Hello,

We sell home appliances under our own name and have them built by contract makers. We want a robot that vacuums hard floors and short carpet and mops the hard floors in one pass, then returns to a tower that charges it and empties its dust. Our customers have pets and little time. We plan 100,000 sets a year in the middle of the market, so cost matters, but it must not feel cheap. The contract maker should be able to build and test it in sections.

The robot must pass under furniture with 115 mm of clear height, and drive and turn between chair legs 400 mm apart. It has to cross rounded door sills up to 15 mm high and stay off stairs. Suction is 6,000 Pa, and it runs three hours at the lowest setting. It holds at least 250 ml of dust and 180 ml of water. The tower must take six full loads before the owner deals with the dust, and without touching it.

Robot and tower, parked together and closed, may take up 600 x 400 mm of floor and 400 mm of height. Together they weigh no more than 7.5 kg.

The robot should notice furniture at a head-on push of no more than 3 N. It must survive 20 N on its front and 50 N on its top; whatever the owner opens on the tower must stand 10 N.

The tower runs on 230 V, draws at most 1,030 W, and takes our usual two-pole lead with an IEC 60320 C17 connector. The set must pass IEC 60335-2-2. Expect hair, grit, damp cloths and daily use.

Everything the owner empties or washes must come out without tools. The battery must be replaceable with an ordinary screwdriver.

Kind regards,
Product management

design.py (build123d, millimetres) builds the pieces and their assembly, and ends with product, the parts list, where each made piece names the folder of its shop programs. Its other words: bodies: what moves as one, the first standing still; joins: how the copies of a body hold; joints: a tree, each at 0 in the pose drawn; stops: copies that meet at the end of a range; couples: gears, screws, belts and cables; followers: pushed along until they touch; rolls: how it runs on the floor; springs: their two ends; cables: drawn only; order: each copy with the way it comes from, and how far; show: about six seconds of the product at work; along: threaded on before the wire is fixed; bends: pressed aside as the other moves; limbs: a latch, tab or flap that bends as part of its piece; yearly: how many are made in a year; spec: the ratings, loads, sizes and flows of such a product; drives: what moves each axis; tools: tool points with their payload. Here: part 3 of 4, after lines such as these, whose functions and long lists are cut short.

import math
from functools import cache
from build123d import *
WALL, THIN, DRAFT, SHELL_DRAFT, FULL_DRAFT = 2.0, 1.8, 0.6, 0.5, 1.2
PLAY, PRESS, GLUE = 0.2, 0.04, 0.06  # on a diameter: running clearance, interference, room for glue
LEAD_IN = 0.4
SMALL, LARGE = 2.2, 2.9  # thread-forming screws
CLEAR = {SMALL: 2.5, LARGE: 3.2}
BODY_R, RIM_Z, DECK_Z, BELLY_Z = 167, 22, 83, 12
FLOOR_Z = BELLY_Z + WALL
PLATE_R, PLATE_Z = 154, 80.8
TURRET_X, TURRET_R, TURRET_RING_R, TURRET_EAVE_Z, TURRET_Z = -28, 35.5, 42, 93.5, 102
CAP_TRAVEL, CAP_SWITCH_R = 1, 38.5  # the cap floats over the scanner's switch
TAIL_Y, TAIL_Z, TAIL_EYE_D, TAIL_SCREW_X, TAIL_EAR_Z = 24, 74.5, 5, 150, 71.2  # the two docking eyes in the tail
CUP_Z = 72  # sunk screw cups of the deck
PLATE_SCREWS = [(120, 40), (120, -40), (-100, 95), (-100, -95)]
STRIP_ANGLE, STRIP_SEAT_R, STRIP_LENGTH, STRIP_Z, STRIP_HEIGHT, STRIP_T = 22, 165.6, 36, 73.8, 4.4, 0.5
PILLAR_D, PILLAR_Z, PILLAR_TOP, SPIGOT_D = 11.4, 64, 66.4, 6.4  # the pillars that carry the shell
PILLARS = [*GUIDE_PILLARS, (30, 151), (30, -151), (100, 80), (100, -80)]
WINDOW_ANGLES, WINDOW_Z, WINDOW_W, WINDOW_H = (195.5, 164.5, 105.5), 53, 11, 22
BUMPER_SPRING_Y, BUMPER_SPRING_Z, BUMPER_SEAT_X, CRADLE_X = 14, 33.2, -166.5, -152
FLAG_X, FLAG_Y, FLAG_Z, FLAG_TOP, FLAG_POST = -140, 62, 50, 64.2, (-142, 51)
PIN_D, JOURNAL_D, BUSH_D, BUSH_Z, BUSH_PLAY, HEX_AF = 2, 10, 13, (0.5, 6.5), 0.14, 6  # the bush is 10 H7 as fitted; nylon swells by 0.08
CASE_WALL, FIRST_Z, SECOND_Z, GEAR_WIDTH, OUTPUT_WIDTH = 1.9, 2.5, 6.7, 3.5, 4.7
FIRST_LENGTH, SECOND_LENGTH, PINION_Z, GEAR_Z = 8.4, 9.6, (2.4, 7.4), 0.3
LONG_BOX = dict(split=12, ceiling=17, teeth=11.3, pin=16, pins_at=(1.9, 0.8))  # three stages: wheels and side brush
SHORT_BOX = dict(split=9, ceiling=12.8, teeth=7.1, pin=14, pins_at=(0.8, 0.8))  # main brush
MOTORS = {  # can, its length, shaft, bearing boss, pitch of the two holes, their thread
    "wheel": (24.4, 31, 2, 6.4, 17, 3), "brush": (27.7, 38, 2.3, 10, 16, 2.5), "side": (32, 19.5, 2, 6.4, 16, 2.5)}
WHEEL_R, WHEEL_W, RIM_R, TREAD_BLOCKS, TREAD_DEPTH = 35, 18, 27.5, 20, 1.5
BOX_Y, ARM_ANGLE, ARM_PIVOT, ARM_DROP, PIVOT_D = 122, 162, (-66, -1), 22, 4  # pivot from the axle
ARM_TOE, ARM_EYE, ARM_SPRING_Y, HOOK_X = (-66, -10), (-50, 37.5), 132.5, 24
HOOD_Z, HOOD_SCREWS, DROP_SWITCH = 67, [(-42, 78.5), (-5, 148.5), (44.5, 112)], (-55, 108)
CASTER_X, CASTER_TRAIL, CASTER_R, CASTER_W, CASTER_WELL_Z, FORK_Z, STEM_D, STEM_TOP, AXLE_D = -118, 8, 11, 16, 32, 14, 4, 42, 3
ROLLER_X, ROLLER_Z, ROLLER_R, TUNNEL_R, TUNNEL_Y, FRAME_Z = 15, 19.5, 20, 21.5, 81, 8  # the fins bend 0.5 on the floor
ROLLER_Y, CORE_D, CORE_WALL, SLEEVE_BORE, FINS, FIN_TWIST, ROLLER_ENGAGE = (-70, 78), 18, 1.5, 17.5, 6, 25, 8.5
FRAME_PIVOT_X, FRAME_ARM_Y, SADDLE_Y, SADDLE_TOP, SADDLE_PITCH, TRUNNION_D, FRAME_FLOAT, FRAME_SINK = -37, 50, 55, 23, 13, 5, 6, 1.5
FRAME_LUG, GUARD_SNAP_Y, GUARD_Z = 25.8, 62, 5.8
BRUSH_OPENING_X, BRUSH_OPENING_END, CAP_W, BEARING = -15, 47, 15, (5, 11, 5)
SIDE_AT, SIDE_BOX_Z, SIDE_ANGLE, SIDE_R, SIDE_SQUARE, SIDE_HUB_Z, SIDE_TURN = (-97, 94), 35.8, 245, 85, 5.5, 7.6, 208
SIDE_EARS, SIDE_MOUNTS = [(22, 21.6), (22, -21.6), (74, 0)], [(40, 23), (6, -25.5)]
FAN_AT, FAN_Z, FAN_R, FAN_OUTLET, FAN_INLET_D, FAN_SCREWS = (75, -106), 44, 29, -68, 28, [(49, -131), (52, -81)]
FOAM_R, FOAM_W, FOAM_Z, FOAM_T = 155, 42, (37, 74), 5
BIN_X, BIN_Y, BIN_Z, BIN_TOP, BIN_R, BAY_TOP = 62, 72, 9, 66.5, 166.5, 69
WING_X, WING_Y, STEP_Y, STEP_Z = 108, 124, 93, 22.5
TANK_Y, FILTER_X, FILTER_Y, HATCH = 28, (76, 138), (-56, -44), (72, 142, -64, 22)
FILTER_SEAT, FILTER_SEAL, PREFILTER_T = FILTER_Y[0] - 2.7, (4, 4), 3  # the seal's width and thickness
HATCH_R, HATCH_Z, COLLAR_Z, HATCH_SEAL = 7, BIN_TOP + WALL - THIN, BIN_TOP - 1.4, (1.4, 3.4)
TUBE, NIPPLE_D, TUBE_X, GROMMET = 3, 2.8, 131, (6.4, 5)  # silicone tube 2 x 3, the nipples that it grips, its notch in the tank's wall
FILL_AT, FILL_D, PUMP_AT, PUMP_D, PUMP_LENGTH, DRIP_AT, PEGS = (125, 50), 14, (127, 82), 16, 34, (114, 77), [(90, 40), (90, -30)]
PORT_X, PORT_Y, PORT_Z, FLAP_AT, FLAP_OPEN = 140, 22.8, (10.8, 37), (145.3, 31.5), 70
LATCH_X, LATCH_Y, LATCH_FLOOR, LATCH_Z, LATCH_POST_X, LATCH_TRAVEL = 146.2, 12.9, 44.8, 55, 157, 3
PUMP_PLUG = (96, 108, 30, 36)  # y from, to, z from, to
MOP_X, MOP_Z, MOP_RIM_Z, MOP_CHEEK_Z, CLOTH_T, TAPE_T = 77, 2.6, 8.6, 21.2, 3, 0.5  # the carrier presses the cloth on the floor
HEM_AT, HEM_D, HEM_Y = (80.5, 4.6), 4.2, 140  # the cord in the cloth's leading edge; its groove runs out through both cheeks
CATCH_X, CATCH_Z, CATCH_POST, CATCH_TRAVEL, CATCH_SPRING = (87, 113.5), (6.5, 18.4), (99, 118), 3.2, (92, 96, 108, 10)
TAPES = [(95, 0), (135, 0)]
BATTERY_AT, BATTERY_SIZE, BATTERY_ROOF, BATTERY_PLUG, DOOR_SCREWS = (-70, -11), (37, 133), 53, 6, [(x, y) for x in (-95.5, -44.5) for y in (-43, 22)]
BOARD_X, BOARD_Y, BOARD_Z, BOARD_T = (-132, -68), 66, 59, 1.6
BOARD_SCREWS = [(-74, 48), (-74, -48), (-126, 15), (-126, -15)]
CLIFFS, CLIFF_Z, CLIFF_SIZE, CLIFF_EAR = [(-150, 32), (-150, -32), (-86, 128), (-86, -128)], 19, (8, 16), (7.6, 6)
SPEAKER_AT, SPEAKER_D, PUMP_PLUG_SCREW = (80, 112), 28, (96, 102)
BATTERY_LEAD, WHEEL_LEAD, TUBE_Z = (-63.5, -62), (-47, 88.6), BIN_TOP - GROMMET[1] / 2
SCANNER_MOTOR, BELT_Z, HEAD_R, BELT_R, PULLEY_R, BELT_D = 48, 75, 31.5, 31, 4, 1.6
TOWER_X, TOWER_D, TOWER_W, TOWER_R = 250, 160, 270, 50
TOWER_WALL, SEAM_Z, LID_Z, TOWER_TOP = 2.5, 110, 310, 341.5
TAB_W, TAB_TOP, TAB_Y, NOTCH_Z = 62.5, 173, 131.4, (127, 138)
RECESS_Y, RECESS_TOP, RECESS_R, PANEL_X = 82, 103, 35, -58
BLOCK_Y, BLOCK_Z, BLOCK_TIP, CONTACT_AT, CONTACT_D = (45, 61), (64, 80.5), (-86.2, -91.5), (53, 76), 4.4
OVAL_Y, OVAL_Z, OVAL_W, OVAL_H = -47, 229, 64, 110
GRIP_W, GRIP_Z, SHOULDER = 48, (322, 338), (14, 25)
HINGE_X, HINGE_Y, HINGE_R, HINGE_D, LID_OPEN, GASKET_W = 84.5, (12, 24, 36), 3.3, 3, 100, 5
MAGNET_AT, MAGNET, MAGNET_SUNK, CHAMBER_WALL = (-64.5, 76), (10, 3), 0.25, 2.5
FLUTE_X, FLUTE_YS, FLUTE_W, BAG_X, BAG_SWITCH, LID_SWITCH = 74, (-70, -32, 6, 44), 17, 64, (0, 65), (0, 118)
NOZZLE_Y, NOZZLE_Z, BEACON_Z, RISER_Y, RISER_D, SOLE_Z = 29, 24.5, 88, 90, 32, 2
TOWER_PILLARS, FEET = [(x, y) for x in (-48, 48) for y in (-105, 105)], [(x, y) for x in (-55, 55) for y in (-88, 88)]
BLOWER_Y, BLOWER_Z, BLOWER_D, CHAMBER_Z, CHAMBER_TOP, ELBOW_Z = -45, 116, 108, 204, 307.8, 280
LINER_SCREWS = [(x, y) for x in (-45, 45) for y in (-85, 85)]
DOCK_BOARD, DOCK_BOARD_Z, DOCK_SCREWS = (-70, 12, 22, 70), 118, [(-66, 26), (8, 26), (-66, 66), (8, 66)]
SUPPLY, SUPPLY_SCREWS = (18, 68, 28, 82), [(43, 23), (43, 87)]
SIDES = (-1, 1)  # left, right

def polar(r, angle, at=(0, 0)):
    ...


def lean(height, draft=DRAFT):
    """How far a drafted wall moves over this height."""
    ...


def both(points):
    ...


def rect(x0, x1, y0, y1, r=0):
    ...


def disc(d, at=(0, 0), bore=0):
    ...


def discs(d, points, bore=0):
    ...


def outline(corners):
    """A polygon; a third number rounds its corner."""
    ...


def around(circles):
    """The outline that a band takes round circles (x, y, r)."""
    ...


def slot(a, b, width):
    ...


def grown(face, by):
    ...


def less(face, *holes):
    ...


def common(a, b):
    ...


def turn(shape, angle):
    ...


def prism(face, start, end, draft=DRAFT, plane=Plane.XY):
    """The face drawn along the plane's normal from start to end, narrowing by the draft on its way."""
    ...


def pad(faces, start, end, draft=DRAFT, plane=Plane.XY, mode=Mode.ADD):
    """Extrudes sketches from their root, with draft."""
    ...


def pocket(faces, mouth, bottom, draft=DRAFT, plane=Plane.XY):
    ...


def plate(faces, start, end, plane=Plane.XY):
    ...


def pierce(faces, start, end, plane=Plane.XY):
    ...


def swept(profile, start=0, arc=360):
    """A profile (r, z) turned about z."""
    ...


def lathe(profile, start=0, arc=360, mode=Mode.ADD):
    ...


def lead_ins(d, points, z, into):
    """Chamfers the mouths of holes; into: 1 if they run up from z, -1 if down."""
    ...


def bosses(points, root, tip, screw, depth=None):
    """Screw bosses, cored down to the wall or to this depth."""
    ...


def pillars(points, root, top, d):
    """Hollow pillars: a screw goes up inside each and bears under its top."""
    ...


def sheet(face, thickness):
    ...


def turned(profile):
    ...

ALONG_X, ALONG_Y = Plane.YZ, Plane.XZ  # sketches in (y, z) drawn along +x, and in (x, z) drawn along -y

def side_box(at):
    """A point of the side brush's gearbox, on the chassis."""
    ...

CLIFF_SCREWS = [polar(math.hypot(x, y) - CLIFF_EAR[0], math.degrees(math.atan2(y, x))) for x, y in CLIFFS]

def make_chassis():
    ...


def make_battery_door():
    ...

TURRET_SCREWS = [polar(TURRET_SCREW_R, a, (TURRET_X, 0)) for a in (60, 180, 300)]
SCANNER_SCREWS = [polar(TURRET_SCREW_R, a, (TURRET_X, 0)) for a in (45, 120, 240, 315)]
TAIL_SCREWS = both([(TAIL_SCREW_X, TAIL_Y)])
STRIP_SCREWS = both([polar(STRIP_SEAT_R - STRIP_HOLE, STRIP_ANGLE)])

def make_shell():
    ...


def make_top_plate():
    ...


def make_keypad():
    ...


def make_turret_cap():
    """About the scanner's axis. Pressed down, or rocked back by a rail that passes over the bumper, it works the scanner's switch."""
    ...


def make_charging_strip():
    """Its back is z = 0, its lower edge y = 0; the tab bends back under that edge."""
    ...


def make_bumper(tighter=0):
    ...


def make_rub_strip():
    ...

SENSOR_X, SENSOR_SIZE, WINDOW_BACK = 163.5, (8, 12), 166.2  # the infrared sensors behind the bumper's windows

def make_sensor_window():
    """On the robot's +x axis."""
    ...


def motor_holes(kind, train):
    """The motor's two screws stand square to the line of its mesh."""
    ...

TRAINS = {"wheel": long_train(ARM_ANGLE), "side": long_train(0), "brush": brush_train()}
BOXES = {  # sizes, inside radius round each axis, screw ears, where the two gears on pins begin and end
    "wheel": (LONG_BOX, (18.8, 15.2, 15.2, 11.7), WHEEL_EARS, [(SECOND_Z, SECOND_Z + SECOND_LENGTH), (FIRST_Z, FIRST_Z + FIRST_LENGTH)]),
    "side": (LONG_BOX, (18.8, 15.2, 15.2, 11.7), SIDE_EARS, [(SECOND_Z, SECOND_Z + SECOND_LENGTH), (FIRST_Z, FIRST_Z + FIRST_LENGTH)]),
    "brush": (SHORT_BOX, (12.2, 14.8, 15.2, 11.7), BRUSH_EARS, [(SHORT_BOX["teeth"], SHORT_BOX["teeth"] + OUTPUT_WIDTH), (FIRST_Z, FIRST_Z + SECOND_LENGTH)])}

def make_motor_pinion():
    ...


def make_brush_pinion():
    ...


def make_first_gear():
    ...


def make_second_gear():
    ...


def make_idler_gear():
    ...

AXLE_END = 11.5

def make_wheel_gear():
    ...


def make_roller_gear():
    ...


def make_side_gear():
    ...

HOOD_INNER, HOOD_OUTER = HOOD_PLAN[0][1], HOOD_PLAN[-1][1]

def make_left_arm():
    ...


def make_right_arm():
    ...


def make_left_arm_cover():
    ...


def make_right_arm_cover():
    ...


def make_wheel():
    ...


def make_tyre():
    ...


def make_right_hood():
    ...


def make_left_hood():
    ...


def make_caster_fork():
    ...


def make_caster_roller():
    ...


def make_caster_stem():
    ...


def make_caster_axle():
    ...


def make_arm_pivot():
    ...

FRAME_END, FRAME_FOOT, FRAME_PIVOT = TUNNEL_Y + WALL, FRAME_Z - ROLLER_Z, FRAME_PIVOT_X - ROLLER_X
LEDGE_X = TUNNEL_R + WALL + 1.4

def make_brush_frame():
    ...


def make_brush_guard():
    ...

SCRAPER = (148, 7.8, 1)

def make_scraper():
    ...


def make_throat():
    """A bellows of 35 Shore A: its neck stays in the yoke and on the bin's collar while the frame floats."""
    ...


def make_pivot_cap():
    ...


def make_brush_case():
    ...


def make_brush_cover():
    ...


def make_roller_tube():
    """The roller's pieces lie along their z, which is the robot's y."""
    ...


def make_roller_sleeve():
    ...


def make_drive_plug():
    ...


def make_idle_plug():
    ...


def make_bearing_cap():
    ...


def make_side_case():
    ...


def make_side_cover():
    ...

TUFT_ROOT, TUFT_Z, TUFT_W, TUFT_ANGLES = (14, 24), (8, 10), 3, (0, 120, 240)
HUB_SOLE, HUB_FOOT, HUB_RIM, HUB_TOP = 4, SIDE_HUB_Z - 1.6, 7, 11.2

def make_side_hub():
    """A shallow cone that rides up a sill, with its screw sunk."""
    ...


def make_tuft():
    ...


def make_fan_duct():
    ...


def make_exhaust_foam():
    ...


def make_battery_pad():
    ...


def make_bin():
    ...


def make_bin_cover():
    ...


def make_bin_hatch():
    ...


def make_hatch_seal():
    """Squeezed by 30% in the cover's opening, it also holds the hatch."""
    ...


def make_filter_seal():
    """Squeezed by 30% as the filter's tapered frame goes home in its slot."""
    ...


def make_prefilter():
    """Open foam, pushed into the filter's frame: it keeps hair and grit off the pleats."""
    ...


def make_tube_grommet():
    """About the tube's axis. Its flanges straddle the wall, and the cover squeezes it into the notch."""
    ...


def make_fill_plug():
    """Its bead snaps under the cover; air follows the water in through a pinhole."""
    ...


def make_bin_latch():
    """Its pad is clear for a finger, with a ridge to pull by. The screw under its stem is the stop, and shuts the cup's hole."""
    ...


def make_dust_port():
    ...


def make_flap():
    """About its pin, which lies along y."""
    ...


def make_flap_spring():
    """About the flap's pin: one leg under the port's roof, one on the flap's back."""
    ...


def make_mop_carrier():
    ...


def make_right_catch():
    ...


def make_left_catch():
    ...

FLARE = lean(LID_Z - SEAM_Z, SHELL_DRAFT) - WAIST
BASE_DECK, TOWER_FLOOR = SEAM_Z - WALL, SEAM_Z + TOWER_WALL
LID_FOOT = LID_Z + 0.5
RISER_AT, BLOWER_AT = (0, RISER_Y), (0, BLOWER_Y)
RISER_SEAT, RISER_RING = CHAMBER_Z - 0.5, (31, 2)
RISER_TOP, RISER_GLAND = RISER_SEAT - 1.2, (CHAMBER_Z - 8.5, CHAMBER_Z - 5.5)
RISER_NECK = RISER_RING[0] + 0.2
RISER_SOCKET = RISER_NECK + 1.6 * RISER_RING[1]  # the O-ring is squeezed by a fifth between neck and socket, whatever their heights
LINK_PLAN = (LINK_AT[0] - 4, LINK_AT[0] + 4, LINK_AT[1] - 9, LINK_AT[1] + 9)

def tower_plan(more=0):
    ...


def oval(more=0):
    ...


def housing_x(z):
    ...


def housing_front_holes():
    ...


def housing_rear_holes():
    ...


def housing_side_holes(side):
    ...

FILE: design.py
@cache
def make_tower_housing():
    floor, reach = TOWER_FLOOR, HINGE_X - housing_x(LID_Z)
    horn = polar(4.5, 90 - LID_OPEN, polar(reach - 0.05, 180 - LID_OPEN, (HINGE_X, LID_Z)))
    knuckle = outline([(HINGE_X - reach - 1, LID_Z - 9), (HINGE_X + HINGE_R, LID_Z - 2), (horn[0], LID_Z), horn, polar(reach - 0.05, 180 - LID_OPEN, (HINGE_X, LID_Z)),
                       (HINGE_X - HINGE_R + 0.2, LID_Z + HINGE_R, 2.8), (HINGE_X - HINGE_R, LID_Z), (HINGE_X - reach - 1, LID_Z)])
    with BuildPart() as part:
        pad(tower_plan(FLARE), LID_Z, SEAM_Z, SHELL_DRAFT)
        chamfer(part.edges().group_by(Axis.Z)[0], 0.5)
        pocket(tower_plan(FLARE - TOWER_WALL), LID_Z, floor, SHELL_DRAFT)
        # The wall steps in behind each of the base's tabs
        pad([rect(-TAB_W / 2 - 2.6, TAB_W / 2 + 2.6, s * (TAB_Y - 2.5), s * (TOWER_W / 2 - 1.6)) for s in SIDES], floor - 0.5, TAB_TOP + 2.8)
        pocket([rect(-TAB_W / 2 - 0.3, TAB_W / 2 + 0.3, s * (TAB_Y - 0.3), s * 145) for s in SIDES], SEAM_Z, TAB_TOP + 0.6, 0.7)
        # Inside: riser, pillars for the chamber, the motor's cup and shroud, screw bosses
        step, top, neck = RISER_GLAND[0], RISER_SOCKET / 2 - 0.15, RISER_NECK / 2
        root = top + lean(step - floor, SHELL_DRAFT)
        add(swept([(0, floor), (root, floor), (top, step), (neck, step), (neck - 0.05, RISER_TOP - LEAD_IN), (neck - LEAD_IN, RISER_TOP), (0, RISER_TOP)]).moved(Pos(*RISER_AT)))
        pocket(disc(2 * (root - WALL), RISER_AT), SEAM_Z, step - WALL, SHELL_DRAFT)
        pocket(disc(2 * (neck - WALL), RISER_AT), step - WALL, RISER_TOP, SHELL_DRAFT)
        pillars(TOWER_PILLARS, floor, CHAMBER_Z - 10, 13)
        pad(disc(38, BLOWER_AT, 33.8), floor, floor + 8)
        pad(less(disc(121, BLOWER_AT, 116), rect(40, 70, BLOWER_Y - 34, BLOWER_Y + 34)), floor, BLOWER_Z + 56)
        pad([rect(47, 78.3, BLOWER_Y + s * 33.8, BLOWER_Y + s * 36.2) for s in SIDES], floor - 0.5, BLOWER_Z + 56)
        pocket(rect(-4, 4, BLOWER_Y + 54, BLOWER_Y + 61), BLOWER_Z + 56, BLOWER_Z + 20)  # the motor's lead
        bosses([*DOCK_SCREWS, *SUPPLY_SCREWS], floor, DOCK_BOARD_Z, SMALL)
        pierce(grown(rect(*LINK_PLAN), 0.1), SEAM_Z, floor)
        # Knuckles of the lid's hinge; their horns stop it
        for side in SIDES:
            plate(knuckle, side * HINGE_Y[0], side * HINGE_Y[1], ALONG_Y)
        add([*housing_front_holes(), *housing_rear_holes(), *housing_side_holes(-1), *housing_side_holes(1)], mode=Mode.SUBTRACT)
    return part.part


def make_tower_window():
    """Its face is z = 0, its middle the origin."""
    centred = lambda more: oval(more).moved(Pos(-OVAL_Y, -OVAL_Z))
    with BuildPart() as part:
        plate(centred(0), 0, -1)
        plate(centred(-4.15), -1, -2.6)
        pierce(centred(-5), 0, -0.6)
    return part.part


@cache
def make_bag_chamber():
    floor, flange = CHAMBER_Z + CHAMBER_WALL, CHAMBER_TOP - WALL
    crowns = [MAGNET_AT, *[(s * FLUTE_X, y) for s in SIDES for y in FLUTE_YS]]
    flutes = lambda more: [*[slot((math.copysign(90, x), y), (x, y), FLUTE_W + 2 * more) for x, y in crowns], rect(-11 - more, 11 + more, LID_SWITCH[1] - 7.5 - more, 150, 4 + more)]
    with BuildPart() as part:
        plate(tower_plan(FLARE - TOWER_WALL - 0.3), flange, CHAMBER_TOP)
        pad(tower_plan(-5.5), flange, CHAMBER_Z, 1)
        pocket(tower_plan(-5.5 - CHAMBER_WALL), CHAMBER_TOP, floor, 1)
        # Flutes stiffen the long walls against the suction; a deeper one carries the lid's magnet and is its stop, and one at the end takes the lid's switch
        within = prism(tower_plan(-6), CHAMBER_TOP, CHAMBER_Z, 1)
        add([prism(face, CHAMBER_Z, CHAMBER_TOP).intersect(within).solid() for face in flutes(0)])
        pocket(flutes(-2.2), CHAMBER_Z, flange)
        pierce(rect(-6.5, 6.5, -3, 3).moved(Pos(*LID_SWITCH)), flange, CHAMBER_TOP)
        pierce(rect(-6.5, 6.5, -3, 3).moved(Pos(*BAG_SWITCH)), CHAMBER_Z, floor)
        pierce(rect(-8.5, 8.5, -4, 4).moved(Pos(*BAG_SWITCH)), CHAMBER_Z + WALL, floor)
        plate(disc(MAGNET[0] + 3.4, MAGNET_AT), CHAMBER_TOP, LID_FOOT)
        pocket(disc(MAGNET[0] + PLAY, MAGNET_AT), LID_FOOT, LID_FOOT - MAGNET_SUNK - MAGNET[1])
        # The riser goes on through the floor
        pad(disc(RISER_SOCKET + 4, RISER_AT), CHAMBER_Z, CHAMBER_Z - 12)
        pad(disc(RISER_D + 0.4, RISER_AT), floor, ELBOW_Z - 18, 1)
        pad(rect(-18.5, 18.5, RISER_Y - 1.1, RISER_Y + 1.1), floor, ELBOW_Z + ELBOW_FOOT)  # two ribs stop the elbow
        pocket(disc(RISER_SOCKET + 0.1, RISER_AT), CHAMBER_Z - 12, RISER_GLAND[1], SHELL_DRAFT)
        lead_ins(RISER_SOCKET + 0.2, [RISER_AT], CHAMBER_Z - 12, 1)
        pocket(disc(RISER_NECK + 2 * PLAY, RISER_AT), RISER_GLAND[1], RISER_SEAT, SHELL_DRAFT)
        pocket(disc(RISER_D - 4, RISER_AT), RISER_SEAT, ELBOW_Z - 18, 1)
        # A screen over the motor, a frame for its filter, ribs under the bag, the ring that centres the motor's gasket
        pierce([rect(x - 2, x + 2, BLOWER_Y - y, BLOWER_Y + y, 1.9) for x, y in ((-18, 16), (-12, 21), (-6, 24), (0, 25), (6, 24), (12, 21), (18, 16))], CHAMBER_Z, floor)
        pad(less(rect(-42, 42, BLOWER_Y - 42, BLOWER_Y + 42, 7), rect(-40.2, 40.2, BLOWER_Y - 40.2, BLOWER_Y + 40.2, 5.2)), floor, floor + 5)
        pad([rect(x - 0.8, x + 0.8, -105, 60) for x in (-55, 55)] + [rect(-55, 55, -104.8, -103.2)], floor, floor + 6.5)
        for root, tip in ((floor, floor + 6.5), (CHAMBER_Z, CHAMBER_Z - 6)):  # two beams hold the floor against the suction
            pad([rect(-71.5, 71.5, y - 0.8, y + 0.8) for y in (28, 59)], root, tip)
        pad(disc(BLOWER_D + 9.4, BLOWER_AT, BLOWER_D + 5.8), CHAMBER_Z, CHAMBER_Z - 6)
        bosses(TOWER_PILLARS, CHAMBER_Z, CHAMBER_Z - 10, LARGE)
    return part.part


ELBOW_END, ELBOW_FOOT = 36, -30


def elbow_bore():
    return prism(disc(RISER_D - 5), ELBOW_END, 0, 1, ALONG_Y)


def make_bag_elbow():
    """About the crossing of its two bores; its mouth points to -y. Of 90 Shore A and 0.4 tight, it seals on the riser and comes off by hand."""
    with BuildPart() as part:
        pad(disc(RISER_D + 3.4), ELBOW_FOOT, 17, FULL_DRAFT)
        pad(disc(RISER_D - 0.6), 0, ELBOW_END, 1, ALONG_Y)
        pocket(disc(RISER_D - 1.5), ELBOW_FOOT, 15, 1)
        add(elbow_bore(), mode=Mode.SUBTRACT)
    return part.part


def make_motor_cup():
    return turned([(0, 0), (17, 0), (17, 9), (11.8, 9), (11.8, BLOWER_Z - TOWER_FLOOR + 0.4), (0, BLOWER_Z - TOWER_FLOOR + 0.4)])


def make_motor_gasket():
    r = BLOWER_D / 2
    return turned([(34, 0.4), (r + 3, 0.4), (r + 3, -12), (r - 0.2, -12), (r - 0.2, -4.2), (34, -4.2)])


def make_motor_filter():
    return sheet(rect(-40.5, 40.5, -40.5, 40.5, 5.5), 5)


def make_vent_foam():
    return sheet(rect(-33.8, 33.8, 0, 57, 2), 5)


def make_riser_gasket():
    return sheet(disc(42, bore=RISER_D - 3), 3)


def make_lid_gasket():
    """A lip that leans outward, so that the suction presses it on the liner. Bent by 0.6, it takes 4 N to shut."""
    foot, top = -TOWER_WALL - GASKET_W / 2, LID_FOOT - CHAMBER_TOP + 0.6
    rings = lambda *rows: [tower_plan(more).moved(Pos(0, 0, z)) for more, z in rows]
    with BuildPart() as part:
        loft(rings((foot, 0), (foot, 0.6), (-TOWER_WALL, top)), ruled=True)
        loft(rings((foot - 3, 0), (foot - 3, 1.2), (foot - 0.5, 1.3), (-TOWER_WALL - 1, top)), ruled=True, mode=Mode.SUBTRACT)
    return part.part


def shoulder(inward, foot):
    """Half of the lid's section, from the middle of a corner outward."""
    r, top = TOWER_R + FLARE - inward, TOWER_TOP - inward
    knee, crown = (r - 0.1, TOWER_TOP - SHOULDER[1]), (TOWER_R + FLARE - SHOULDER[0] - inward / 2, top)
    bulge = (r - 3.7 + inward / 8, TOWER_TOP - 10.6 - inward / 3)
    edges = [*Wire.make_polygon([crown, (0, top), (0, foot), (r, foot), knee], close=False).edges(), Edge.make_three_point_arc(knee, bulge, crown)]
    face = Face(Wire(edges))
    return face.fillet_2d(5 - inward, [face.vertices().sort_by_distance((*crown, 0))[0]])


def dome(inward, foot):
    """The section carried round the tower's outline."""
    x, y, section = TOWER_D / 2 - TOWER_R, TOWER_W / 2 - TOWER_R, shoulder(inward, foot).moved(Plane.XZ.location)
    corner = Solid.revolve(section, 90, Axis.Z)
    parts = [prism(rect(-x, x, -y, y), foot, TOWER_TOP - inward, 0)]
    for k, (at, run) in enumerate((((x, y), y), ((-x, y), x), ((-x, -y), y), ((x, -y), x))):
        parts += [turn(s, 90 * k).moved(Pos(*at)) for s in (corner, Solid.extrude(section, (0, -2 * run, 0)))]
    return parts[0].fuse(*parts[1:]).clean()


def lid_pin_holes():
    return [prism(disc(HINGE_D + PLAY, (HINGE_X, LID_Z)), s * HINGE_Y[1], s * 155, 0, ALONG_Y) for s in SIDES]


@cache
def make_tower_lid():
    wall_x = housing_x(LID_Z)
    knuckle = [disc(2 * HINGE_R, (HINGE_X, LID_Z)), outline([(wall_x - 1.2, LID_FOOT), (HINGE_X - HINGE_R, LID_FOOT), (HINGE_X - HINGE_R, LID_Z), (HINGE_X, LID_Z), (HINGE_X + 1, LID_Z + 3), (wall_x - 1.2, LID_Z + 6.5)])]
    with BuildPart() as part:
        add(dome(0, LID_FOOT))
        add(dome(TOWER_WALL, LID_FOOT), mode=Mode.SUBTRACT)
        for side in SIDES:
            plate(knuckle, side * (HINGE_Y[1] + 0.3), side * HINGE_Y[2], ALONG_Y)
        add(lid_pin_holes(), mode=Mode.SUBTRACT)
        bosses(LINER_SCREWS, TOWER_TOP - TOWER_WALL, TOWER_TOP - 12, LARGE)
    return part.part

def make_lid_liner():
    top, seat = LID_FOOT + CHAMBER_WALL, LID_FOOT + MAGNET_SUNK + MAGNET[1]
    with BuildPart() as part:
        plate(tower_plan(FLARE - TOWER_WALL - 0.4), LID_FOOT, top)
        pad([rect(-66, 66, y - 0.8, y + 0.8) for y in (-66, -22, 22, 66)] + [rect(-0.8, 0.8, -120, 120)], top, top + 16)  # suction loads it with 700 N
        crown = FLUTE_X - FLUTE_W / 2 + 0.8
        pad([rect(s * (crown - THIN), s * crown, FLUTE_YS[0] - 6, FLUTE_YS[-1] + 6) for s in SIDES], LID_FOOT, CHAMBER_TOP - 5)  # lips that prop the chamber's walls
        plate(disc(8, LID_SWITCH), LID_FOOT, CHAMBER_TOP - WALL - PLUNGER_TIP)  # presses the lid's switch
        plate(disc(MAGNET[0] + 3.4, MAGNET_AT), top, seat + 1.5)
        pocket(disc(MAGNET[0] + PLAY, MAGNET_AT), LID_FOOT, seat)
        pillars(LINER_SCREWS, top, TOWER_TOP - 12, 10.6)
    return part.part


def make_lid_grip():
    skin = lambda inward: shoulder(inward, LID_FOOT).moved(Pos(TOWER_D / 2 - TOWER_R, 0))
    with BuildPart() as part:
        plate(common(less(skin(-2), skin(0)), rect(40, 90, *GRIP_Z)), -GRIP_W / 2, GRIP_W / 2, ALONG_Y)
    return part.part


# Boards and springs

def board(x0, x1, y0, y1, holes):
    with BuildPart() as part:
        plate(rect(x0, x1, y0, y1, 2), 0, BOARD_T)
        pierce(discs(2.7, holes), 0, BOARD_T)
    return part.part


def make_main_board():
    return board(*BOARD_X, -BOARD_Y, BOARD_Y, BOARD_SCREWS)


def make_dock_board():
    return board(*DOCK_BOARD, DOCK_SCREWS)


SPRINGS = {  # outside diameter, wire, active coils, free length, fitted length
    "arm": (6, 0.8, 44, 47, HOOK_X - ARM_EYE[0] - 2.7), "bumper": (5.6, 0.4, 7, 17.5, CRADLE_X + 0.3 - BUMPER_SEAT_X),
    "latch": (8, 0.6, 4, 12, LATCH_Z - WALL - LATCH_FLOOR), "catch": (5, 0.45, 8, 16, CATCH_SPRING[2] - CATCH_SPRING[1]),
    "cap": (6.8, 0.45, 4, 9.5, PLATE_Z - CUP_Z - WALL)}


def coil(kind):
    outer, wire, _, _, fitted = SPRINGS[kind]
    return sheet(disc(outer, bore=outer - 2 * wire), fitted)


def make_arm_spring():
    return coil("arm")


def make_bumper_spring():
    return coil("bumper")


def make_latch_spring():
    return coil("latch")


def make_cap_spring():
    return coil("cap")


def make_catch_spring():
    return coil("catch")


# Bought parts, by their outsides

def screw(d, length, head, height, tip):
    with BuildPart() as part:
        lathe([(0, -length), (tip[0], -length), (d / 2, tip[1] - length), (d / 2, 0), (head / 2, 0), (head / 2, 0.55 * height), (head / 3, height), (0, height)])
        pierce([rect(-0.4 * d, 0.4 * d, -0.12 * d, 0.12 * d), rect(-0.12 * d, 0.12 * d, -0.4 * d, 0.4 * d)], height, 0.45 * height)
    return part.part


@cache
def make_tapping_screw(d, length, head=None):
    return screw(d, length, head or {SMALL: 4.2, LARGE: 5.5}[d], 0.83 * d, (0.1 * d, 0.8 * d))


def make_motor_screw(d):
    return screw(d, 5, {2.5: 5, 3: 5.6}[d], {2.5: 2.1, 3: 2.4}[d], (0.38 * d, 0.12 * d))


def make_dowel(d, length):
    return turned([(0, 0), (0.4 * d, 0), (d / 2, d / 10), (d / 2, length - d / 10), (0.4 * d, length), (0, length)])


def make_magnet():
    return sheet(disc(MAGNET[0]), MAGNET[1])


def make_bush():
    return sheet(disc(BUSH_D, bore=JOURNAL_D), BUSH_Z[1] - BUSH_Z[0])


def make_inner_ring():
    return sheet(disc(6.9, bore=BEARING[0]), BEARING[2])


def make_outer_ring():
    return sheet(disc(BEARING[1], bore=7), BEARING[2])


def make_riser_ring():
    bore, cord = RISER_RING
    with BuildPart() as part:
        Torus((bore + cord) / 2, cord / 2)
    return part.part


def make_motor(kind):
    d, length, shaft, boss, pitch, thread = MOTORS[kind]
    with BuildPart() as part:
        lathe([(0, -length), (d / 2, -length, 0.8), (d / 2, 0, 0.8), (boss / 2, 0), (boss / 2, 1.7), (0, 1.7)])
        if kind == "wheel":  # the encoder's board with its Hall sensors and plug
            plate(disc(d - 1), -length - 1.2, -length)
            plate([rect(-4, 4, 7.5, 10.5), rect(-2, 2, -9.5, -7.5)], -length - 4, -length - 1.2)
        else:
            plate([rect(s * (d / 2 - 4), s * (d / 2 - 3.4), -1.2, 1.2) for s in SIDES], -length - 2, -length)
        pierce(disc(shaft + 0.06), -length - 5, 2)
        pierce(discs(thread, [(s * pitch / 2, 0) for s in SIDES]), -4, 0)
    return part.part


def make_rotor(kind):
    _, length, shaft, *_ = MOTORS[kind]
    with BuildPart() as part:
        plate(disc(shaft), -length, PINION_Z[1] + 0.6)
        if kind == "wheel":  # eight-pole magnet of the encoder
            plate([disc(shaft)], -length - 2, -length)
            plate(disc(13), -length - 4, -length - 2)
    return part.part


def make_fan():
    scroll = lambda less_by: turn(around([(0, 0, FAN_R - 2 - less_by), (1.4, -1.4, FAN_R - 2 - less_by)]), FAN_OUTLET)
    snout = lambda less_by, end: turn(rect(0, end, -FAN_R + less_by, -7 - less_by), FAN_OUTLET)
    ears = [(x - FAN_AT[0], y - FAN_AT[1]) for x, y in FAN_SCREWS]
    with BuildPart() as part:
        plate([scroll(0), snout(0, 24)], 0, 18)
        plate([slot(at, (0, 0), 7.6) for at in ears], 0, WALL)
        plate(disc(FAN_INLET_D), -3, 0)
        plate(disc(34), 18, 27)
        plate(rect(-14, 14, -12, 12, 2), 27, 28.6)  # its driver board
        pierce([scroll(1.4), snout(1.4, 25)], 1.5, 16.5)
        pierce(disc(FAN_INLET_D - 3), -3, 2)
        pierce(disc(3.06), 16, 27)
        pierce(discs(CLEAR[LARGE], ears), 0, WALL)
    return part.part


def impeller(d, z0, z1, blades, shaft):
    plate(disc(d), z1 - 1.2, z1)
    plate([turn(slot(polar(0.24 * d, 0), polar(0.48 * d, 42), 1), 360 * k / blades) for k in range(blades)], z0, z1 - 1.2)
    plate(disc(shaft * 3), z0 + 3, z1)


def make_fan_impeller():
    with BuildPart() as part:
        impeller(47, 2.5, 15.5, 9, 3)
        plate(disc(3), 15, 26.8)
    return part.part


def make_scanner():
    """About its axis: base with the coils and the bearing's seat, and the motor on an outrigger; the cap's switch, and the socket of its lead."""
    ears = [(x - TURRET_X, y) for x, y in SCANNER_SCREWS]
    with BuildPart() as part:
        plate(around([(0, 0, 34), (SCANNER_MOTOR, 0, 13.5)]), CUP_Z - 5, CUP_Z - WALL)
        plate([slot(at, (0, 0), 8) for at in ears], CUP_Z - WALL, CUP_Z)
        plate(disc(66), 60, CUP_Z)
        plate(disc(24.4, (SCANNER_MOTOR, 0)), 55, CUP_Z)
        plate(disc(25), CUP_Z, 82)
        plate(rect(CAP_SWITCH_R - 3, CAP_SWITCH_R + 3, -3, 3), CUP_Z - WALL, CUP_Z + 4.5)
        plate(rect(-5.3, 5.3, 32, 37), 63.5, 68.5)
        pierce([disc(2.06, (SCANNER_MOTOR, 0))], 57, CUP_Z)
        pierce(disc(2.5, (CAP_SWITCH_R, 0)), CUP_Z + 1 - CAP_TRAVEL, CUP_Z + 4.5)
        pierce(discs(CLEAR[SMALL], ears), CUP_Z - WALL, CUP_Z)
    return part.part


def make_cap_plunger():
    return sheet(disc(2.4), PLATE_Z - CUP_Z - 1)


def make_scanner_head():
    with BuildPart() as part:
        lathe([(12.55, CUP_Z + 0.3), (HEAD_R, CUP_Z + 0.3), (HEAD_R, BELT_Z - 1.3), (BELT_R - BELT_D / 2, BELT_Z - 0.8), (BELT_R - BELT_D / 2, BELT_Z + 0.8), (HEAD_R, BELT_Z + 1.3),
               (HEAD_R, 98, 1.5), (0, 98), (0, 82.3), (12.55, 82.3)])
        pierce([disc(7, (-13, 88.5)), disc(9, (11, 88.5))], -35, -22, ALONG_X)  # laser and lens
    return part.part


def make_scanner_pulley():
    r = PULLEY_R - BELT_D / 2
    return turned([(0, 57.3), (1, 57.3), (1, BELT_Z - 2), (r + 1.3, BELT_Z - 2), (r + 1.3, BELT_Z - 1.3), (r, BELT_Z - 0.8), (r, BELT_Z + 0.8), (r + 1.3, BELT_Z + 1.3), (r + 1.3, BELT_Z + 2), (0, BELT_Z + 2)])


def make_scanner_belt():
    band = lambda more: around([(0, 0, BELT_R + more), (SCANNER_MOTOR, 0, PULLEY_R + more)])
    with BuildPart() as part:
        plate(less(band(BELT_D / 2), band(-BELT_D / 2)), BELT_Z - 0.7, BELT_Z + 0.7)
    return part.part


def make_battery():
    w, length = BATTERY_SIZE
    with BuildPart() as part:
        plate(rect(-w / 2, w / 2, 0, w, 9), -length / 2, length / 2, ALONG_Y)
        pad(rect(-w / 2, w / 2, -length / 2, length / 2, 3), 0, w, 0, mode=Mode.INTERSECT)
        x, y = (a - b for a, b in zip(BATTERY_LEAD, BATTERY_AT))
        plate(rect(x - 4.2, x + 4.2, y - 5.9, y + 5.9), w - 4, w + BATTERY_PLUG)  # its keyed socket, JST VH with 3 poles, 10 A
    return part.part


def make_cliff_sensor():
    w, length = (v / 2 for v in CLIFF_SIZE)
    with BuildPart() as part:
        plate(rect(-w, w, -length, length), 0, 8)
        plate(discs(4, [(0, -3.5), (0, 3.5)]), -2.5, 0)
        plate(slot((-CLIFF_EAR[0], 0), (0, 0), 6), CLIFF_EAR[1], CLIFF_EAR[1] + WALL)
        pierce(disc(CLEAR[SMALL], (-CLIFF_EAR[0], 0)), 0, 8)
    return part.part


def make_infrared_sensor():
    w, h = (v / 2 for v in SENSOR_SIZE)
    with BuildPart() as part:
        plate(rect(-w, w, WINDOW_Z - h, WINDOW_Z + h), SENSOR_X - 0.5, SENSOR_X + 2.7, ALONG_X)
        plate(discs(3.6, [(0, WINDOW_Z - 2.5), (0, WINDOW_Z + 2.5)]), SENSOR_X + 2.7, SENSOR_X + 4, ALONG_X)
    return part.part


def make_tail_eye():
    """On the robot's +x axis: a receiver behind a dark lens, with an ear for one screw."""
    with BuildPart() as part:
        plate(rect(-4, 4, TAIL_EAR_Z, 2 * TAIL_Z - TAIL_EAR_Z), 156.5, 161.5, ALONG_X)
        plate(disc(TAIL_EYE_D, (0, TAIL_Z)), 161.5, 164.4, ALONG_X)
        plate(slot((TAIL_SCREW_X, 0), (158, 0), 6), TAIL_EAR_Z, TAIL_EAR_Z + WALL)
        pierce(disc(CLEAR[SMALL], (TAIL_SCREW_X, 0)), TAIL_EAR_Z, TAIL_EAR_Z + WALL)
    return part.part


def make_light_barrier():
    """Its slot lies along x at the origin; a screw hole each side."""
    dx, dy = FLAG_POST[0] - FLAG_X, FLAG_Y - FLAG_POST[1]
    with BuildPart() as part:
        plate(rect(-5, 3, -dy - 3, dy + 3, 3), 0, WALL)
        plate([rect(-2, 3, s * 1.8, s * 6) for s in SIDES], WALL, 10)
        pierce(discs(CLEAR[SMALL], [(dx, s * dy) for s in SIDES]), 0, WALL)
    return part.part


PLUNGER_TIP, PLUNGER_OUT, PLUNGER_IN = WHEEL_R + TRAINS["wheel"][2][1] + MOTORS["wheel"][0] / 2 - HOOD_Z - WALL, 6, 0.5  # on the wheel motor


def make_drop_switch():
    """The face of its flange is z = 0. It is closed while pressed, and opens in the last 0.8 of its stroke: with the arm 18 degrees, the wheel 21 mm down."""
    with BuildPart() as part:
        plate(rect(-6.4, 6.4, -2.9, 2.9), -3.2, 8)
        plate([outline([(s * 6.4, -WALL - 0.1), (s * 7, -WALL - 0.1), (s * 6.4, -3.2)]) for s in SIDES], -2, 2, ALONG_Y)
        plate(rect(-7.6, 7.6, -2.9, 2.9), 0, 1)
        pierce(rect(-1.3, 1.3, -1.5, 1.5), -3.2, 1)
        pierce(rect(-2.1, 2.1, -1.5, 1.5), 4.5 - PLUNGER_OUT, 6 + PLUNGER_IN)
    return part.part


def make_drop_plunger():
    with BuildPart() as part:
        plate(rect(-1.2, 1.2, -1.4, 1.4), PLUNGER_TIP, 4.5)
        plate(rect(-2, 2, -1.4, 1.4), 4.5, 6)
    return part.part


def make_speaker():
    r = SPEAKER_D / 2
    return turned([(r - 1.5, 0), (r, 0), (r, 3.5), (8, 4.5), (8, 7), (0, 7), (0, 2), (5, 2)])


def make_pump():
    with BuildPart() as part:
        plate(disc(PUMP_D), 0, PUMP_LENGTH)
        nipple = swept([(0.7, 0), (1.15, 0), (1.15, 3), (NIPPLE_D / 2, 3), (1, 5), (0.7, 5)])  # barbed
        add([nipple.moved(Pos(s * 4, 0, PUMP_LENGTH)) for s in SIDES])
    return part.part


def make_pump_contacts():
    y0, y1, z0, z1 = PUMP_PLUG
    with BuildPart() as part:
        plate(rect(PUMP_PLUG_SCREW[0] - 3.5, WING_X - 2, y0, y1), z0, z0 + WALL)
        plate(rect(WING_X - 8, WING_X - 2, y0, y1), z0, z1)
        plate(discs(2, [(y0 + 3, z0 + 3), (y1 - 3, z0 + 3)]), WING_X - 2, WING_X + 0.3, ALONG_X)
        pierce(disc(CLEAR[SMALL], PUMP_PLUG_SCREW), z0, z1)
    return part.part


def make_pump_pads():
    return sheet(rect(*PUMP_PLUG), 3.5)


def make_filter():
    x0, x1, y0, y1 = FILTER_X[0] + 0.2, FILTER_X[1] - 0.2, FILTER_Y[0] + 0.1, FILTER_Y[1] - 0.1
    z0, z1, middle = BIN_Z + THIN, COLLAR_Z, (sum(FILTER_Y) - PREFILTER_T) / 2
    folds = [(x0 + 2 + (x1 - x0 - 4) * k / 28, middle + (3 if k % 2 else -3)) for k in range(29)]
    with BuildPart() as part:
        plate(outline([(y0, z0), (y1, z0), (y1 + lean(z1 - z0), z1), (y0 - lean(z1 - z0), z1)]), x0, x1, ALONG_X)
        pierce(rect(x0 + 3, x1 - 3, y0 - 1, y1 + 1), z0 + 3, z1 - 3)
        plate(outline([*[(x, y + 1) for x, y in folds], *[(x, y - 1) for x, y in reversed(folds)]]), z0 + 2, z1 - 2)
    return part.part


def make_hook_tape():
    return sheet(rect(-8, 8, -80, 80, 2), TAPE_T)


def make_cloth_hem():
    return sheet(disc(HEM_D), 2 * HEM_Y)


def make_foot():
    return turned([(0, 0), (6, 0), (5.05, -SOLE_Z), (0, -SOLE_Z)])


def make_hose():
    start, bend = (PANEL_X + 4, 0, NOZZLE_Z), 35
    with BuildPart() as part:
        with BuildLine() as path:
            FilletPolyline(start, (0, 0, NOZZLE_Z), (0, RISER_Y, NOZZLE_Z), (0, RISER_Y, BASE_DECK - 4), radius=bend)
        sweep(disc(RISER_D + 3, (0, NOZZLE_Z), RISER_D).moved(ALONG_X.offset(start[0]).location), path.line)
    return part.part


def make_dock_contact():
    """Along z, pushed in by half its stroke; its tip is the origin."""
    return turned([(0, 0), (1.3, 0, 1), (1.3, 3.2), (CONTACT_D / 2, 3.2), (CONTACT_D / 2, 16), (0.8, 16), (0.8, 19), (0, 19)])


def make_beacon():
    with BuildPart() as part:
        plate(rect(-18, 18, -5, 5), -1, 5)
        plate(rect(-19.5, 19.5, -6.5, 6.5), 1 + WALL, 4)
        plate([outline([(s * 5, 0.9), (s * 5.6, 0.9), (s * 5, -1)]) for s in SIDES], -8, 8, ALONG_X)
        plate(discs(5, [(x, 0) for x in (-11, 0, 11)]), -3, 0)
    return part.part


def make_link_half():
    with BuildPart() as part:
        plate(rect(-4, 4, -9, 9), 0.3, 7)
        plate(rect(-5, 5, -10, 10), 0.3, 1)
        plate([outline([(s * 4, 1.1 + TOWER_WALL), (s * 4.6, 1.1 + TOWER_WALL), (s * 4, 6.5)]) for s in SIDES], -3, 3, ALONG_Y)
        plate(discs(2, [(0, y) for y in (-6, -2, 2, 6)]), 0, 0.3)
    return part.part


def make_blower():
    """Universal motor under its fan head; z = 0 is the foot of its lower bearing."""
    r, top = BLOWER_D / 2, CHAMBER_Z - 4 - BLOWER_Z
    with BuildPart() as part:
        lathe([(0, 0), (12, 0), (12, 7), (36, 9, 4), (36, top - 30), (r, top - 27), (r, top, 3), (17, top), (17, top - 1.2), (r - 1.2, top - 1.2, 2), (r - 1.2, top - 22), (4.05, top - 22), (4.05, 3), (0, 3)])
        pierce(discs(12, [polar(45, a) for a in range(0, 360, 45)]), top - 31, top - 21)
        plate(rect(-44, 44, -6, 6), 13, 24)  # brush holders
        pierce(disc(8.1), 3, 30)
    return part.part


def make_blower_rotor():
    top = CHAMBER_Z - 4 - BLOWER_Z
    with BuildPart() as part:
        impeller(92, -top + 2.5, -top + 17, 9, 6)
        plate(disc(8), -top + 10, -3.3)
    return part.part


def make_bag():
    z0, z1, front = CHAMBER_Z + 9, CHAMBER_TOP - 2, RISER_Y - 24
    with BuildPart() as part:
        plate(rect(-BAG_X, BAG_X, -123, front - 2, 38), z0, z1)
        pierce(rect(1 - BAG_X, BAG_X - 1, -122, front - 3, 37), z0 + 1, z1 - 1)
        plate(rect(-27, 27, CHAMBER_Z - PLUNGER_TIP, ELBOW_Z + 24, 4), -front, -front + 2.5, ALONG_Y)  # its card stands on the bag's switch
        pierce(disc(RISER_D - 2.4, (0, ELBOW_Z)), -front, -front + 4, ALONG_Y)
    return part.part


def make_supply():
    with BuildPart() as part:
        plate(rect(*SUPPLY, 2), 0, 24)
        plate(slot(*SUPPLY_SCREWS, 8), 0, 1.6)
        pierce(discs(CLEAR[SMALL], SUPPLY_SCREWS), 0, 1.6)
    return part.part


def make_inlet():
    """IEC 60320 C18, for a cut-out of 27.6 x 20.2; the panel's face is z = 0."""
    with BuildPart() as part:
        plate(rect(-15.3, 15.3, -11.5, 11.5, 1), 0, 2)
        plate(rect(-13.7, 13.7, -10, 10), -17, 0)
        plate([outline([(s * 13.7, -TOWER_WALL - 0.15), (s * 14.3, -TOWER_WALL - 0.15), (s * 13.7, -7)]) for s in SIDES], -4, 4, ALONG_Y)
        pierce(rect(-12, 12, -8, 8, 2), -15, 2)
        plate([rect(s * 6, s * 8, -2, 2) for s in SIDES], -24, -1)
    return part.part


# Places

def frame(origin, normal, x=(1, 0, 0)):
    return Location(Plane(origin, x_dir=x, z_dir=normal))


def down(points, z):
    """Screws driven down into these holes; z is under their heads."""
    return [Pos(x, y, z) for x, y in points]


def up(points, z):
    return [Pos(x, y, z) * FLIP for x, y in points]


FLIP = Rot(180, 0, 0)
TOWER = Pos(TOWER_X, 0, 0)
BRUSH = Pos(ROLLER_X, 0, ROLLER_Z)
ROLLER = frame((ROLLER_X, 0, ROLLER_Z), (0, 1, 0))
TURRET = Pos(TURRET_X, 0, 0)
GEARBOXES = {  # its kind, its place, and -1 if it is the mirror image
    "left": ("wheel", frame((0, -BOX_Y, WHEEL_R), (0, -1, 0)), 1),
    "right": ("wheel", frame((0, BOX_Y, WHEEL_R), (0, 1, 0)), -1),
    "side": ("side", frame((*SIDE_AT, SIDE_BOX_Z), (0, 0, -1), (*polar(1, SIDE_ANGLE), 0)), 1),
    "brush": ("brush", frame((ROLLER_X, FRAME_END, ROLLER_Z), (0, 1, 0)), 1)}
WHEELS, LONG_BOXES = ("left", "right"), ("left", "right", "side")


def in_box(name, at=(0, 0), z=0, angle=0):
    _, place, hand = GEARBOXES[name]
    return place * Location((at[0], hand * at[1], z), (0, 0, hand * angle))


def on_axis(name, k, z=0):
    """Axis k of a gearbox, counted from the output, turned so that its teeth mesh."""
    x, y, angle = TRAINS[GEARBOXES[name][0]][k]
    return in_box(name, (x, y), z, angle)


def motor_place(name):
    kind = GEARBOXES[name][0]
    return in_box(name, TRAINS[kind][2], 0, motor_holes(kind, TRAINS[kind])[0])


def motor_screws(name):
    kind = GEARBOXES[name][0]
    return [in_box(name, at, WALL) for at in motor_holes(kind, TRAINS[kind])[1]]


def cover_screws(name):
    box, _, ears, _ = BOXES[GEARBOXES[name][0]]
    return [in_box(name, at, box["split"] + WALL) for at in ears]


def copies(piece, places):
    return [place * piece for place in places]


SPRING_Z = WHEEL_R + ARM_EYE[1]
FLAP = Pos(FLAP_AT[0], 0, FLAP_AT[1])
CASTER_AXLE = (CASTER_X + CASTER_TRAIL, 0, CASTER_R)
SIDE_BRUSH = Pos(*SIDE_AT, 0) * Rot(0, 0, SIDE_TURN)
INTERLOCKS = [TOWER * Pos(*at, z) * FLIP for at, z in ((BAG_SWITCH, CHAMBER_Z), (LID_SWITCH, CHAMBER_TOP - WALL))]
OVAL_LEAN = Rot(0, -SHELL_DRAFT, 0)
CONTACT_X = (STRIP_SEAT_R + STRIP_T - CONTACT_AT[0] * math.sin(math.radians(STRIP_ANGLE))) / math.cos(math.radians(STRIP_ANGLE)) + 0.2

if __name__ == "__main__":
    short, long, medium, longest = make_tapping_screw(SMALL, 6.5), make_tapping_screw(SMALL, 9.5), make_tapping_screw(LARGE, 9.5), make_tapping_screw(LARGE, 13)
    along_y = lambda x, y, z: frame((x, y, z), (0, 1, 0))
    along_x = lambda x, y, z: frame((x, y, z), (1, 0, 0), (0, 1, 0))
    assembly = Compound(children=[
        Location() * make_chassis(),  # Chassis-1
        Location() * make_shell(),  # Shell-1
        *copies(longest, up(PILLARS, PILLAR_Z - WALL)),  # Shell screw
        Location() * make_top_plate(),  # Top plate-1
        *copies(short, up(PLATE_SCREWS, CUP_Z)),  # Plate screw
        Location() * make_keypad(),  # Keypad-1
        TURRET * make_turret_cap(),  # Turret cap-1
        TURRET * make_scanner(),  # Scanner base-1
        TURRET * make_scanner_head(),  # Scanner head-1
        TURRET * Pos(SCANNER_MOTOR, 0, 0) * make_scanner_pulley(),  # Scanner pulley-1
        TURRET * make_scanner_belt(),  # Scanner belt-1
        TURRET * Pos(CAP_SWITCH_R, 0, CUP_Z + 1) * make_cap_plunger(),  # Cap plunger-1
        *copies(short, up(SCANNER_SCREWS, CUP_Z - WALL)),  # Scanner screw
        *copies(make_cap_spring(), down(TURRET_SCREWS, CUP_Z + WALL)),  # Cap spring
        *copies(make_tapping_screw(SMALL, 4.5, 7), up(TURRET_SCREWS, CUP_Z)),  # Turret screw
        *copies(make_tail_eye(), [Pos(0, s * TAIL_Y, 0) for s in SIDES]),  # Tail eye
        *copies(short, up(TAIL_SCREWS, TAIL_EAR_Z)),  # Eye screw
        *copies(make_charging_strip(), [Rot(0, 0, s * STRIP_ANGLE) * along_x(STRIP_SEAT_R, 0, STRIP_Z) for s in SIDES]),  # Charging strip
        *copies(short, up(STRIP_SCREWS, STRIP_Z - 2 * STRIP_T)),  # Strip screw
        Location() * make_bumper(),  # Bumper-1
        Location() * make_rub_strip(),  # Rub strip-1
        *copies(make_sensor_window(), [Rot(0, 0, a) for a in WINDOW_ANGLES]),  # Sensor window
        *copies(make_infrared_sensor(), [Rot(0, 0, a) for a in WINDOW_ANGLES]),  # Infrared sensor
        *copies(make_bumper_spring(), [along_x(BUMPER_SEAT_X, s * BUMPER_SPRING_Y, BUMPER_SPRING_Z) for s in SIDES]),  # Bumper spring
        *copies(make_light_barrier(), [Pos(FLAG_X, s * FLAG_Y, FLAG_Z) for s in SIDES]),  # Light barrier
        *copies(short, down(both([FLAG_POST]), FLAG_Z + WALL)),  # Barrier screw
        *copies(make_cliff_sensor(), [Pos(x, y, CLIFF_Z) * Rot(0, 0, math.degrees(math.atan2(y, x))) for x, y in CLIFFS]),  # Cliff sensor
        *copies(short, down(CLIFF_SCREWS, CLIFF_Z + CLIFF_EAR[1] + WALL)),  # Cliff screw
        Pos(*SPEAKER_AT, RIM_Z + WALL) * make_speaker(),  # Speaker-1
        Pos(0, 0, BOARD_Z) * make_main_board(),  # Main board-1
        *copies(short, down(BOARD_SCREWS, BOARD_Z + BOARD_T)),  # Board screw
        Pos(*BATTERY_AT, FLOOR_Z) * make_battery(),  # Battery-1
        Pos(*BATTERY_AT, FLOOR_Z + BATTERY_SIZE[0]) * make_battery_pad(),  # Battery pad-1
        Location() * make_battery_door(),  # Battery door-1
        *copies(long, up(DOOR_SCREWS, BELLY_Z)),  # Door screw
        Location() * make_left_hood(),  # Left hood-1
        Location() * make_right_hood(),  # Right hood-1
        *copies(medium, down(both(HOOD_SCREWS), RIM_Z + WALL)),  # Hood screw
        in_box("left") * make_left_arm(),  # Left arm-1
        in_box("right") * make_right_arm(),  # Right arm-1
        in_box("left") * make_left_arm_cover(),  # Left arm cover-1
        in_box("right") * make_right_arm_cover(),  # Right arm cover-1
        *copies(make_arm_pivot(), [in_box(b, ARM_PIVOT, HOOD_OUTER + THIN - 0.08 - BOX_Y) for b in WHEELS]),  # Arm pivot
        *copies(make_arm_spring(), [along_x(HOOK_X - SPRINGS["arm"][4], s * ARM_SPRING_Y, SPRING_Z) for s in SIDES]),  # Arm spring
        *copies(make_drop_switch(), [Pos(x, y, HOOD_Z + WALL) for x, y in both([DROP_SWITCH])]),  # Drop switch
        *copies(make_drop_plunger(), [Pos(x, y, HOOD_Z + WALL) for x, y in both([DROP_SWITCH])]),  # Drop plunger
        *copies(make_motor("wheel"), [motor_place(b) for b in WHEELS]),  # Wheel motor
        *copies(make_rotor("wheel"), [on_axis(b, 2) for b in WHEELS]),  # Wheel rotor
        *copies(make_motor_screw(3), [p for b in WHEELS for p in motor_screws(b)]),  # Wheel motor screw
        *copies(make_motor_pinion(), [on_axis(b, 2) for b in LONG_BOXES]),  # Motor pinion
        *copies(make_first_gear(), [on_axis(b, 1, FIRST_Z) for b in LONG_BOXES]),  # First gear
        *copies(make_second_gear(), [*[on_axis(b, 0, SECOND_Z) for b in LONG_BOXES], on_axis("brush", 1, FIRST_Z)]),  # Second gear
        *copies(make_dowel(PIN_D, LONG_BOX["pin"]), [on_axis(b, k, z) for b in LONG_BOXES for k, z in enumerate(LONG_BOX["pins_at"])]),  # Gear pin
        *copies(make_bush(), [in_box(b, z=BUSH_Z[0]) for b in GEARBOXES]),  # Bush
        *copies(long, [p for b in GEARBOXES for p in cover_screws(b)]),  # Gearbox screw
        *copies(make_wheel_gear(), [in_box(b) for b in WHEELS]),  # Wheel gear
        *copies(make_wheel(), [in_box(b) for b in WHEELS]),  # Wheel
        *copies(make_tyre(), [in_box(b) for b in WHEELS]),  # Tyre
        *copies(medium, [in_box(b, z=AXLE_END + WALL) for b in WHEELS]),  # Axle screw
        Pos(CASTER_X, 0, 0) * make_caster_fork(),  # Caster fork-1
        along_y(*CASTER_AXLE) * make_caster_roller(),  # Caster roller-1
        along_y(*CASTER_AXLE) * Pos(0, 0, CASTER_W / 2 + 2.85) * make_caster_axle(),  # Caster axle-1
        Pos(CASTER_X, 0, STEM_TOP) * make_caster_stem(),  # Caster stem-1
        BRUSH * make_brush_frame(),  # Brush frame-1
        BRUSH * make_brush_guard(),  # Brush guard-1
        along_x(ROLLER_X + LEDGE_X + 1.75, 0, FRAME_Z - SCRAPER[1]) * make_scraper(),  # Scraper-1
        BRUSH * make_throat(),  # Throat-1
        *copies(make_pivot_cap(), [Pos(FRAME_PIVOT_X, s * SADDLE_Y, SADDLE_TOP) for s in SIDES]),  # Pivot cap
        *copies(short, down(both([(FRAME_PIVOT_X + s * SADDLE_PITCH / 2, SADDLE_Y) for s in SIDES]), SADDLE_TOP + WALL)),  # Cap screw
        in_box("brush") * make_brush_case(),  # Brush case-1
        in_box("brush") * make_brush_cover(),  # Brush cover-1
        *copies(short, [in_box("brush", (s * FRAME_LUG, 0), WALL) for s in SIDES]),  # Lug screw
        motor_place("brush") * make_motor("brush"),  # Brush motor-1
        on_axis("brush", 2) * make_rotor("brush"),  # Brush rotor-1
        *copies(make_motor_screw(2.5), [*motor_screws("side"), *motor_screws("brush")]),  # Brush motor screw
        on_axis("brush", 2) * make_brush_pinion(),  # Brush pinion-1
        on_axis("brush", 0, SHORT_BOX["teeth"]) * make_idler_gear(),  # Idler gear-1
        *copies(make_dowel(PIN_D, SHORT_BOX["pin"]), [on_axis("brush", k, z) for k, z in enumerate(SHORT_BOX["pins_at"])]),  # Brush gear pin
        in_box("brush") * make_roller_gear(),  # Roller gear-1
        ROLLER * make_roller_tube(),  # Roller tube-1
        ROLLER * make_roller_sleeve(),  # Roller sleeve-1
        ROLLER * Pos(0, 0, ROLLER_Y[1]) * make_drive_plug(),  # Drive plug-1
        ROLLER * Pos(0, 0, ROLLER_Y[0]) * FLIP * make_idle_plug(),  # Idle plug-1
        ROLLER * Pos(0, 0, ROLLER_Y[0] - 4) * FLIP * make_inner_ring(),  # Bearing inner ring-1
        ROLLER * Pos(0, 0, ROLLER_Y[0] - 4) * FLIP * make_outer_ring(),  # Bearing outer ring-1
        ROLLER * Pos(0, 0, ROLLER_Y[0] - 4 - BEARING[2]) * FLIP * make_tapping_screw(SMALL, 4.5, 6.5),  # Bearing screw-1
        ROLLER * Pos(0, 0, ROLLER_Y[0]) * FLIP * make_bearing_cap(),  # Bearing cap-1
        in_box("side") * make_side_case(),  # Side case-1
        in_box("side") * make_side_cover(),  # Side cover-1
        *copies(medium, down([side_box(p) for p in SIDE_MOUNTS], SIDE_BOX_Z)),  # Side mount screw

        motor_place("side") * make_motor("side"),  # Side motor-1
        on_axis("side", 2) * make_rotor("side"),  # Side rotor-1
        in_box("side") * make_side_gear(),  # Side gear-1
        SIDE_BRUSH * make_side_hub(),  # Side hub-1
        *copies(make_tuft(), [SIDE_BRUSH * Rot(0, 0, a) for a in TUFT_ANGLES]),  # Tuft
        Pos(*SIDE_AT, HUB_FOOT) * FLIP * short,  # Hub screw-1
        Location() * make_fan_duct(),  # Fan duct-1
        Pos(*FAN_AT, FAN_Z) * make_fan(),  # Fan-1
        Pos(*FAN_AT, FAN_Z) * make_fan_impeller(),  # Fan impeller-1
        *copies(medium, down(FAN_SCREWS, FAN_Z + WALL)),  # Fan screw
        Rot(0, 0, FAN_OUTLET) * along_x(FOAM_R + 0.5, 0, 0) * make_exhaust_foam(),  # Exhaust foam-1
        Location() * make_pump_contacts(),  # Pump contacts-1
        Pos(*PUMP_PLUG_SCREW, PUMP_PLUG[2] + WALL) * short,  # Contact screw-1
        Location() * make_bin(),  # Bin-1
        Location() * make_bin_cover(),  # Bin cover-1
        Location() * make_bin_hatch(),  # Bin hatch-1
        Pos(0, 0, COLLAR_Z) * make_hatch_seal(),  # Hatch seal-1
        Pos(TUBE_X, BIN_Y - 1.5, TUBE_Z) * make_tube_grommet(),  # Tube grommet-1
        Location() * make_filter(),  # Filter-1
        Pos(0, FILTER_Y[0] + 0.1, BIN_Z + THIN) * Rot(DRAFT, 0, 0) * frame((0, 0, -BIN_Z - THIN), (0, -1, 0)) * make_filter_seal(),  # Filter seal-1
        frame((0, FILTER_Y[1] - 0.1, 0), (0, -1, 0)) * make_prefilter(),  # Prefilter-1
        Pos(*FILL_AT, BIN_TOP + WALL) * make_fill_plug(),  # Fill plug-1
        Pos(*PUMP_AT, BIN_Z + THIN) * make_pump(),  # Pump-1
        along_x(WING_X + 0.3, 0, 0) * make_pump_pads(),  # Pump pads-1
        Location() * make_bin_latch(),  # Bin latch-1
        Pos(LATCH_POST_X, 0, LATCH_FLOOR) * make_latch_spring(),  # Latch spring-1
        Pos(LATCH_POST_X, 0, LATCH_FLOOR - THIN) * FLIP * make_tapping_screw(LARGE, 8, 8),  # Latch screw-1
        Location() * make_dust_port(),  # Dust port-1
        FLAP * make_flap(),  # Flap-1
        FLAP * make_flap_spring(),  # Flap spring-1
        FLAP * along_y(0, -22.5, 0) * make_dowel(PIN_D, 45),  # Flap pin-1
        Location() * make_mop_carrier(),  # Mop carrier-1
        Location() * make_left_catch(),  # Left catch-1
        Location() * make_right_catch(),  # Right catch-1
        *copies(make_catch_spring(), [frame((CATCH_SPRING[0], s * CATCH_SPRING[1], CATCH_SPRING[3]), (0, s, 0)) for s in SIDES]),  # Catch spring
        *copies(make_tapping_screw(SMALL, 4.5, 7), down(both([CATCH_POST]), CATCH_Z[0] + 2.4)),  # Catch screw
        *copies(make_hook_tape(), [Pos(x, y, MOP_Z - TAPE_T) for x, y in TAPES]),  # Hook tape
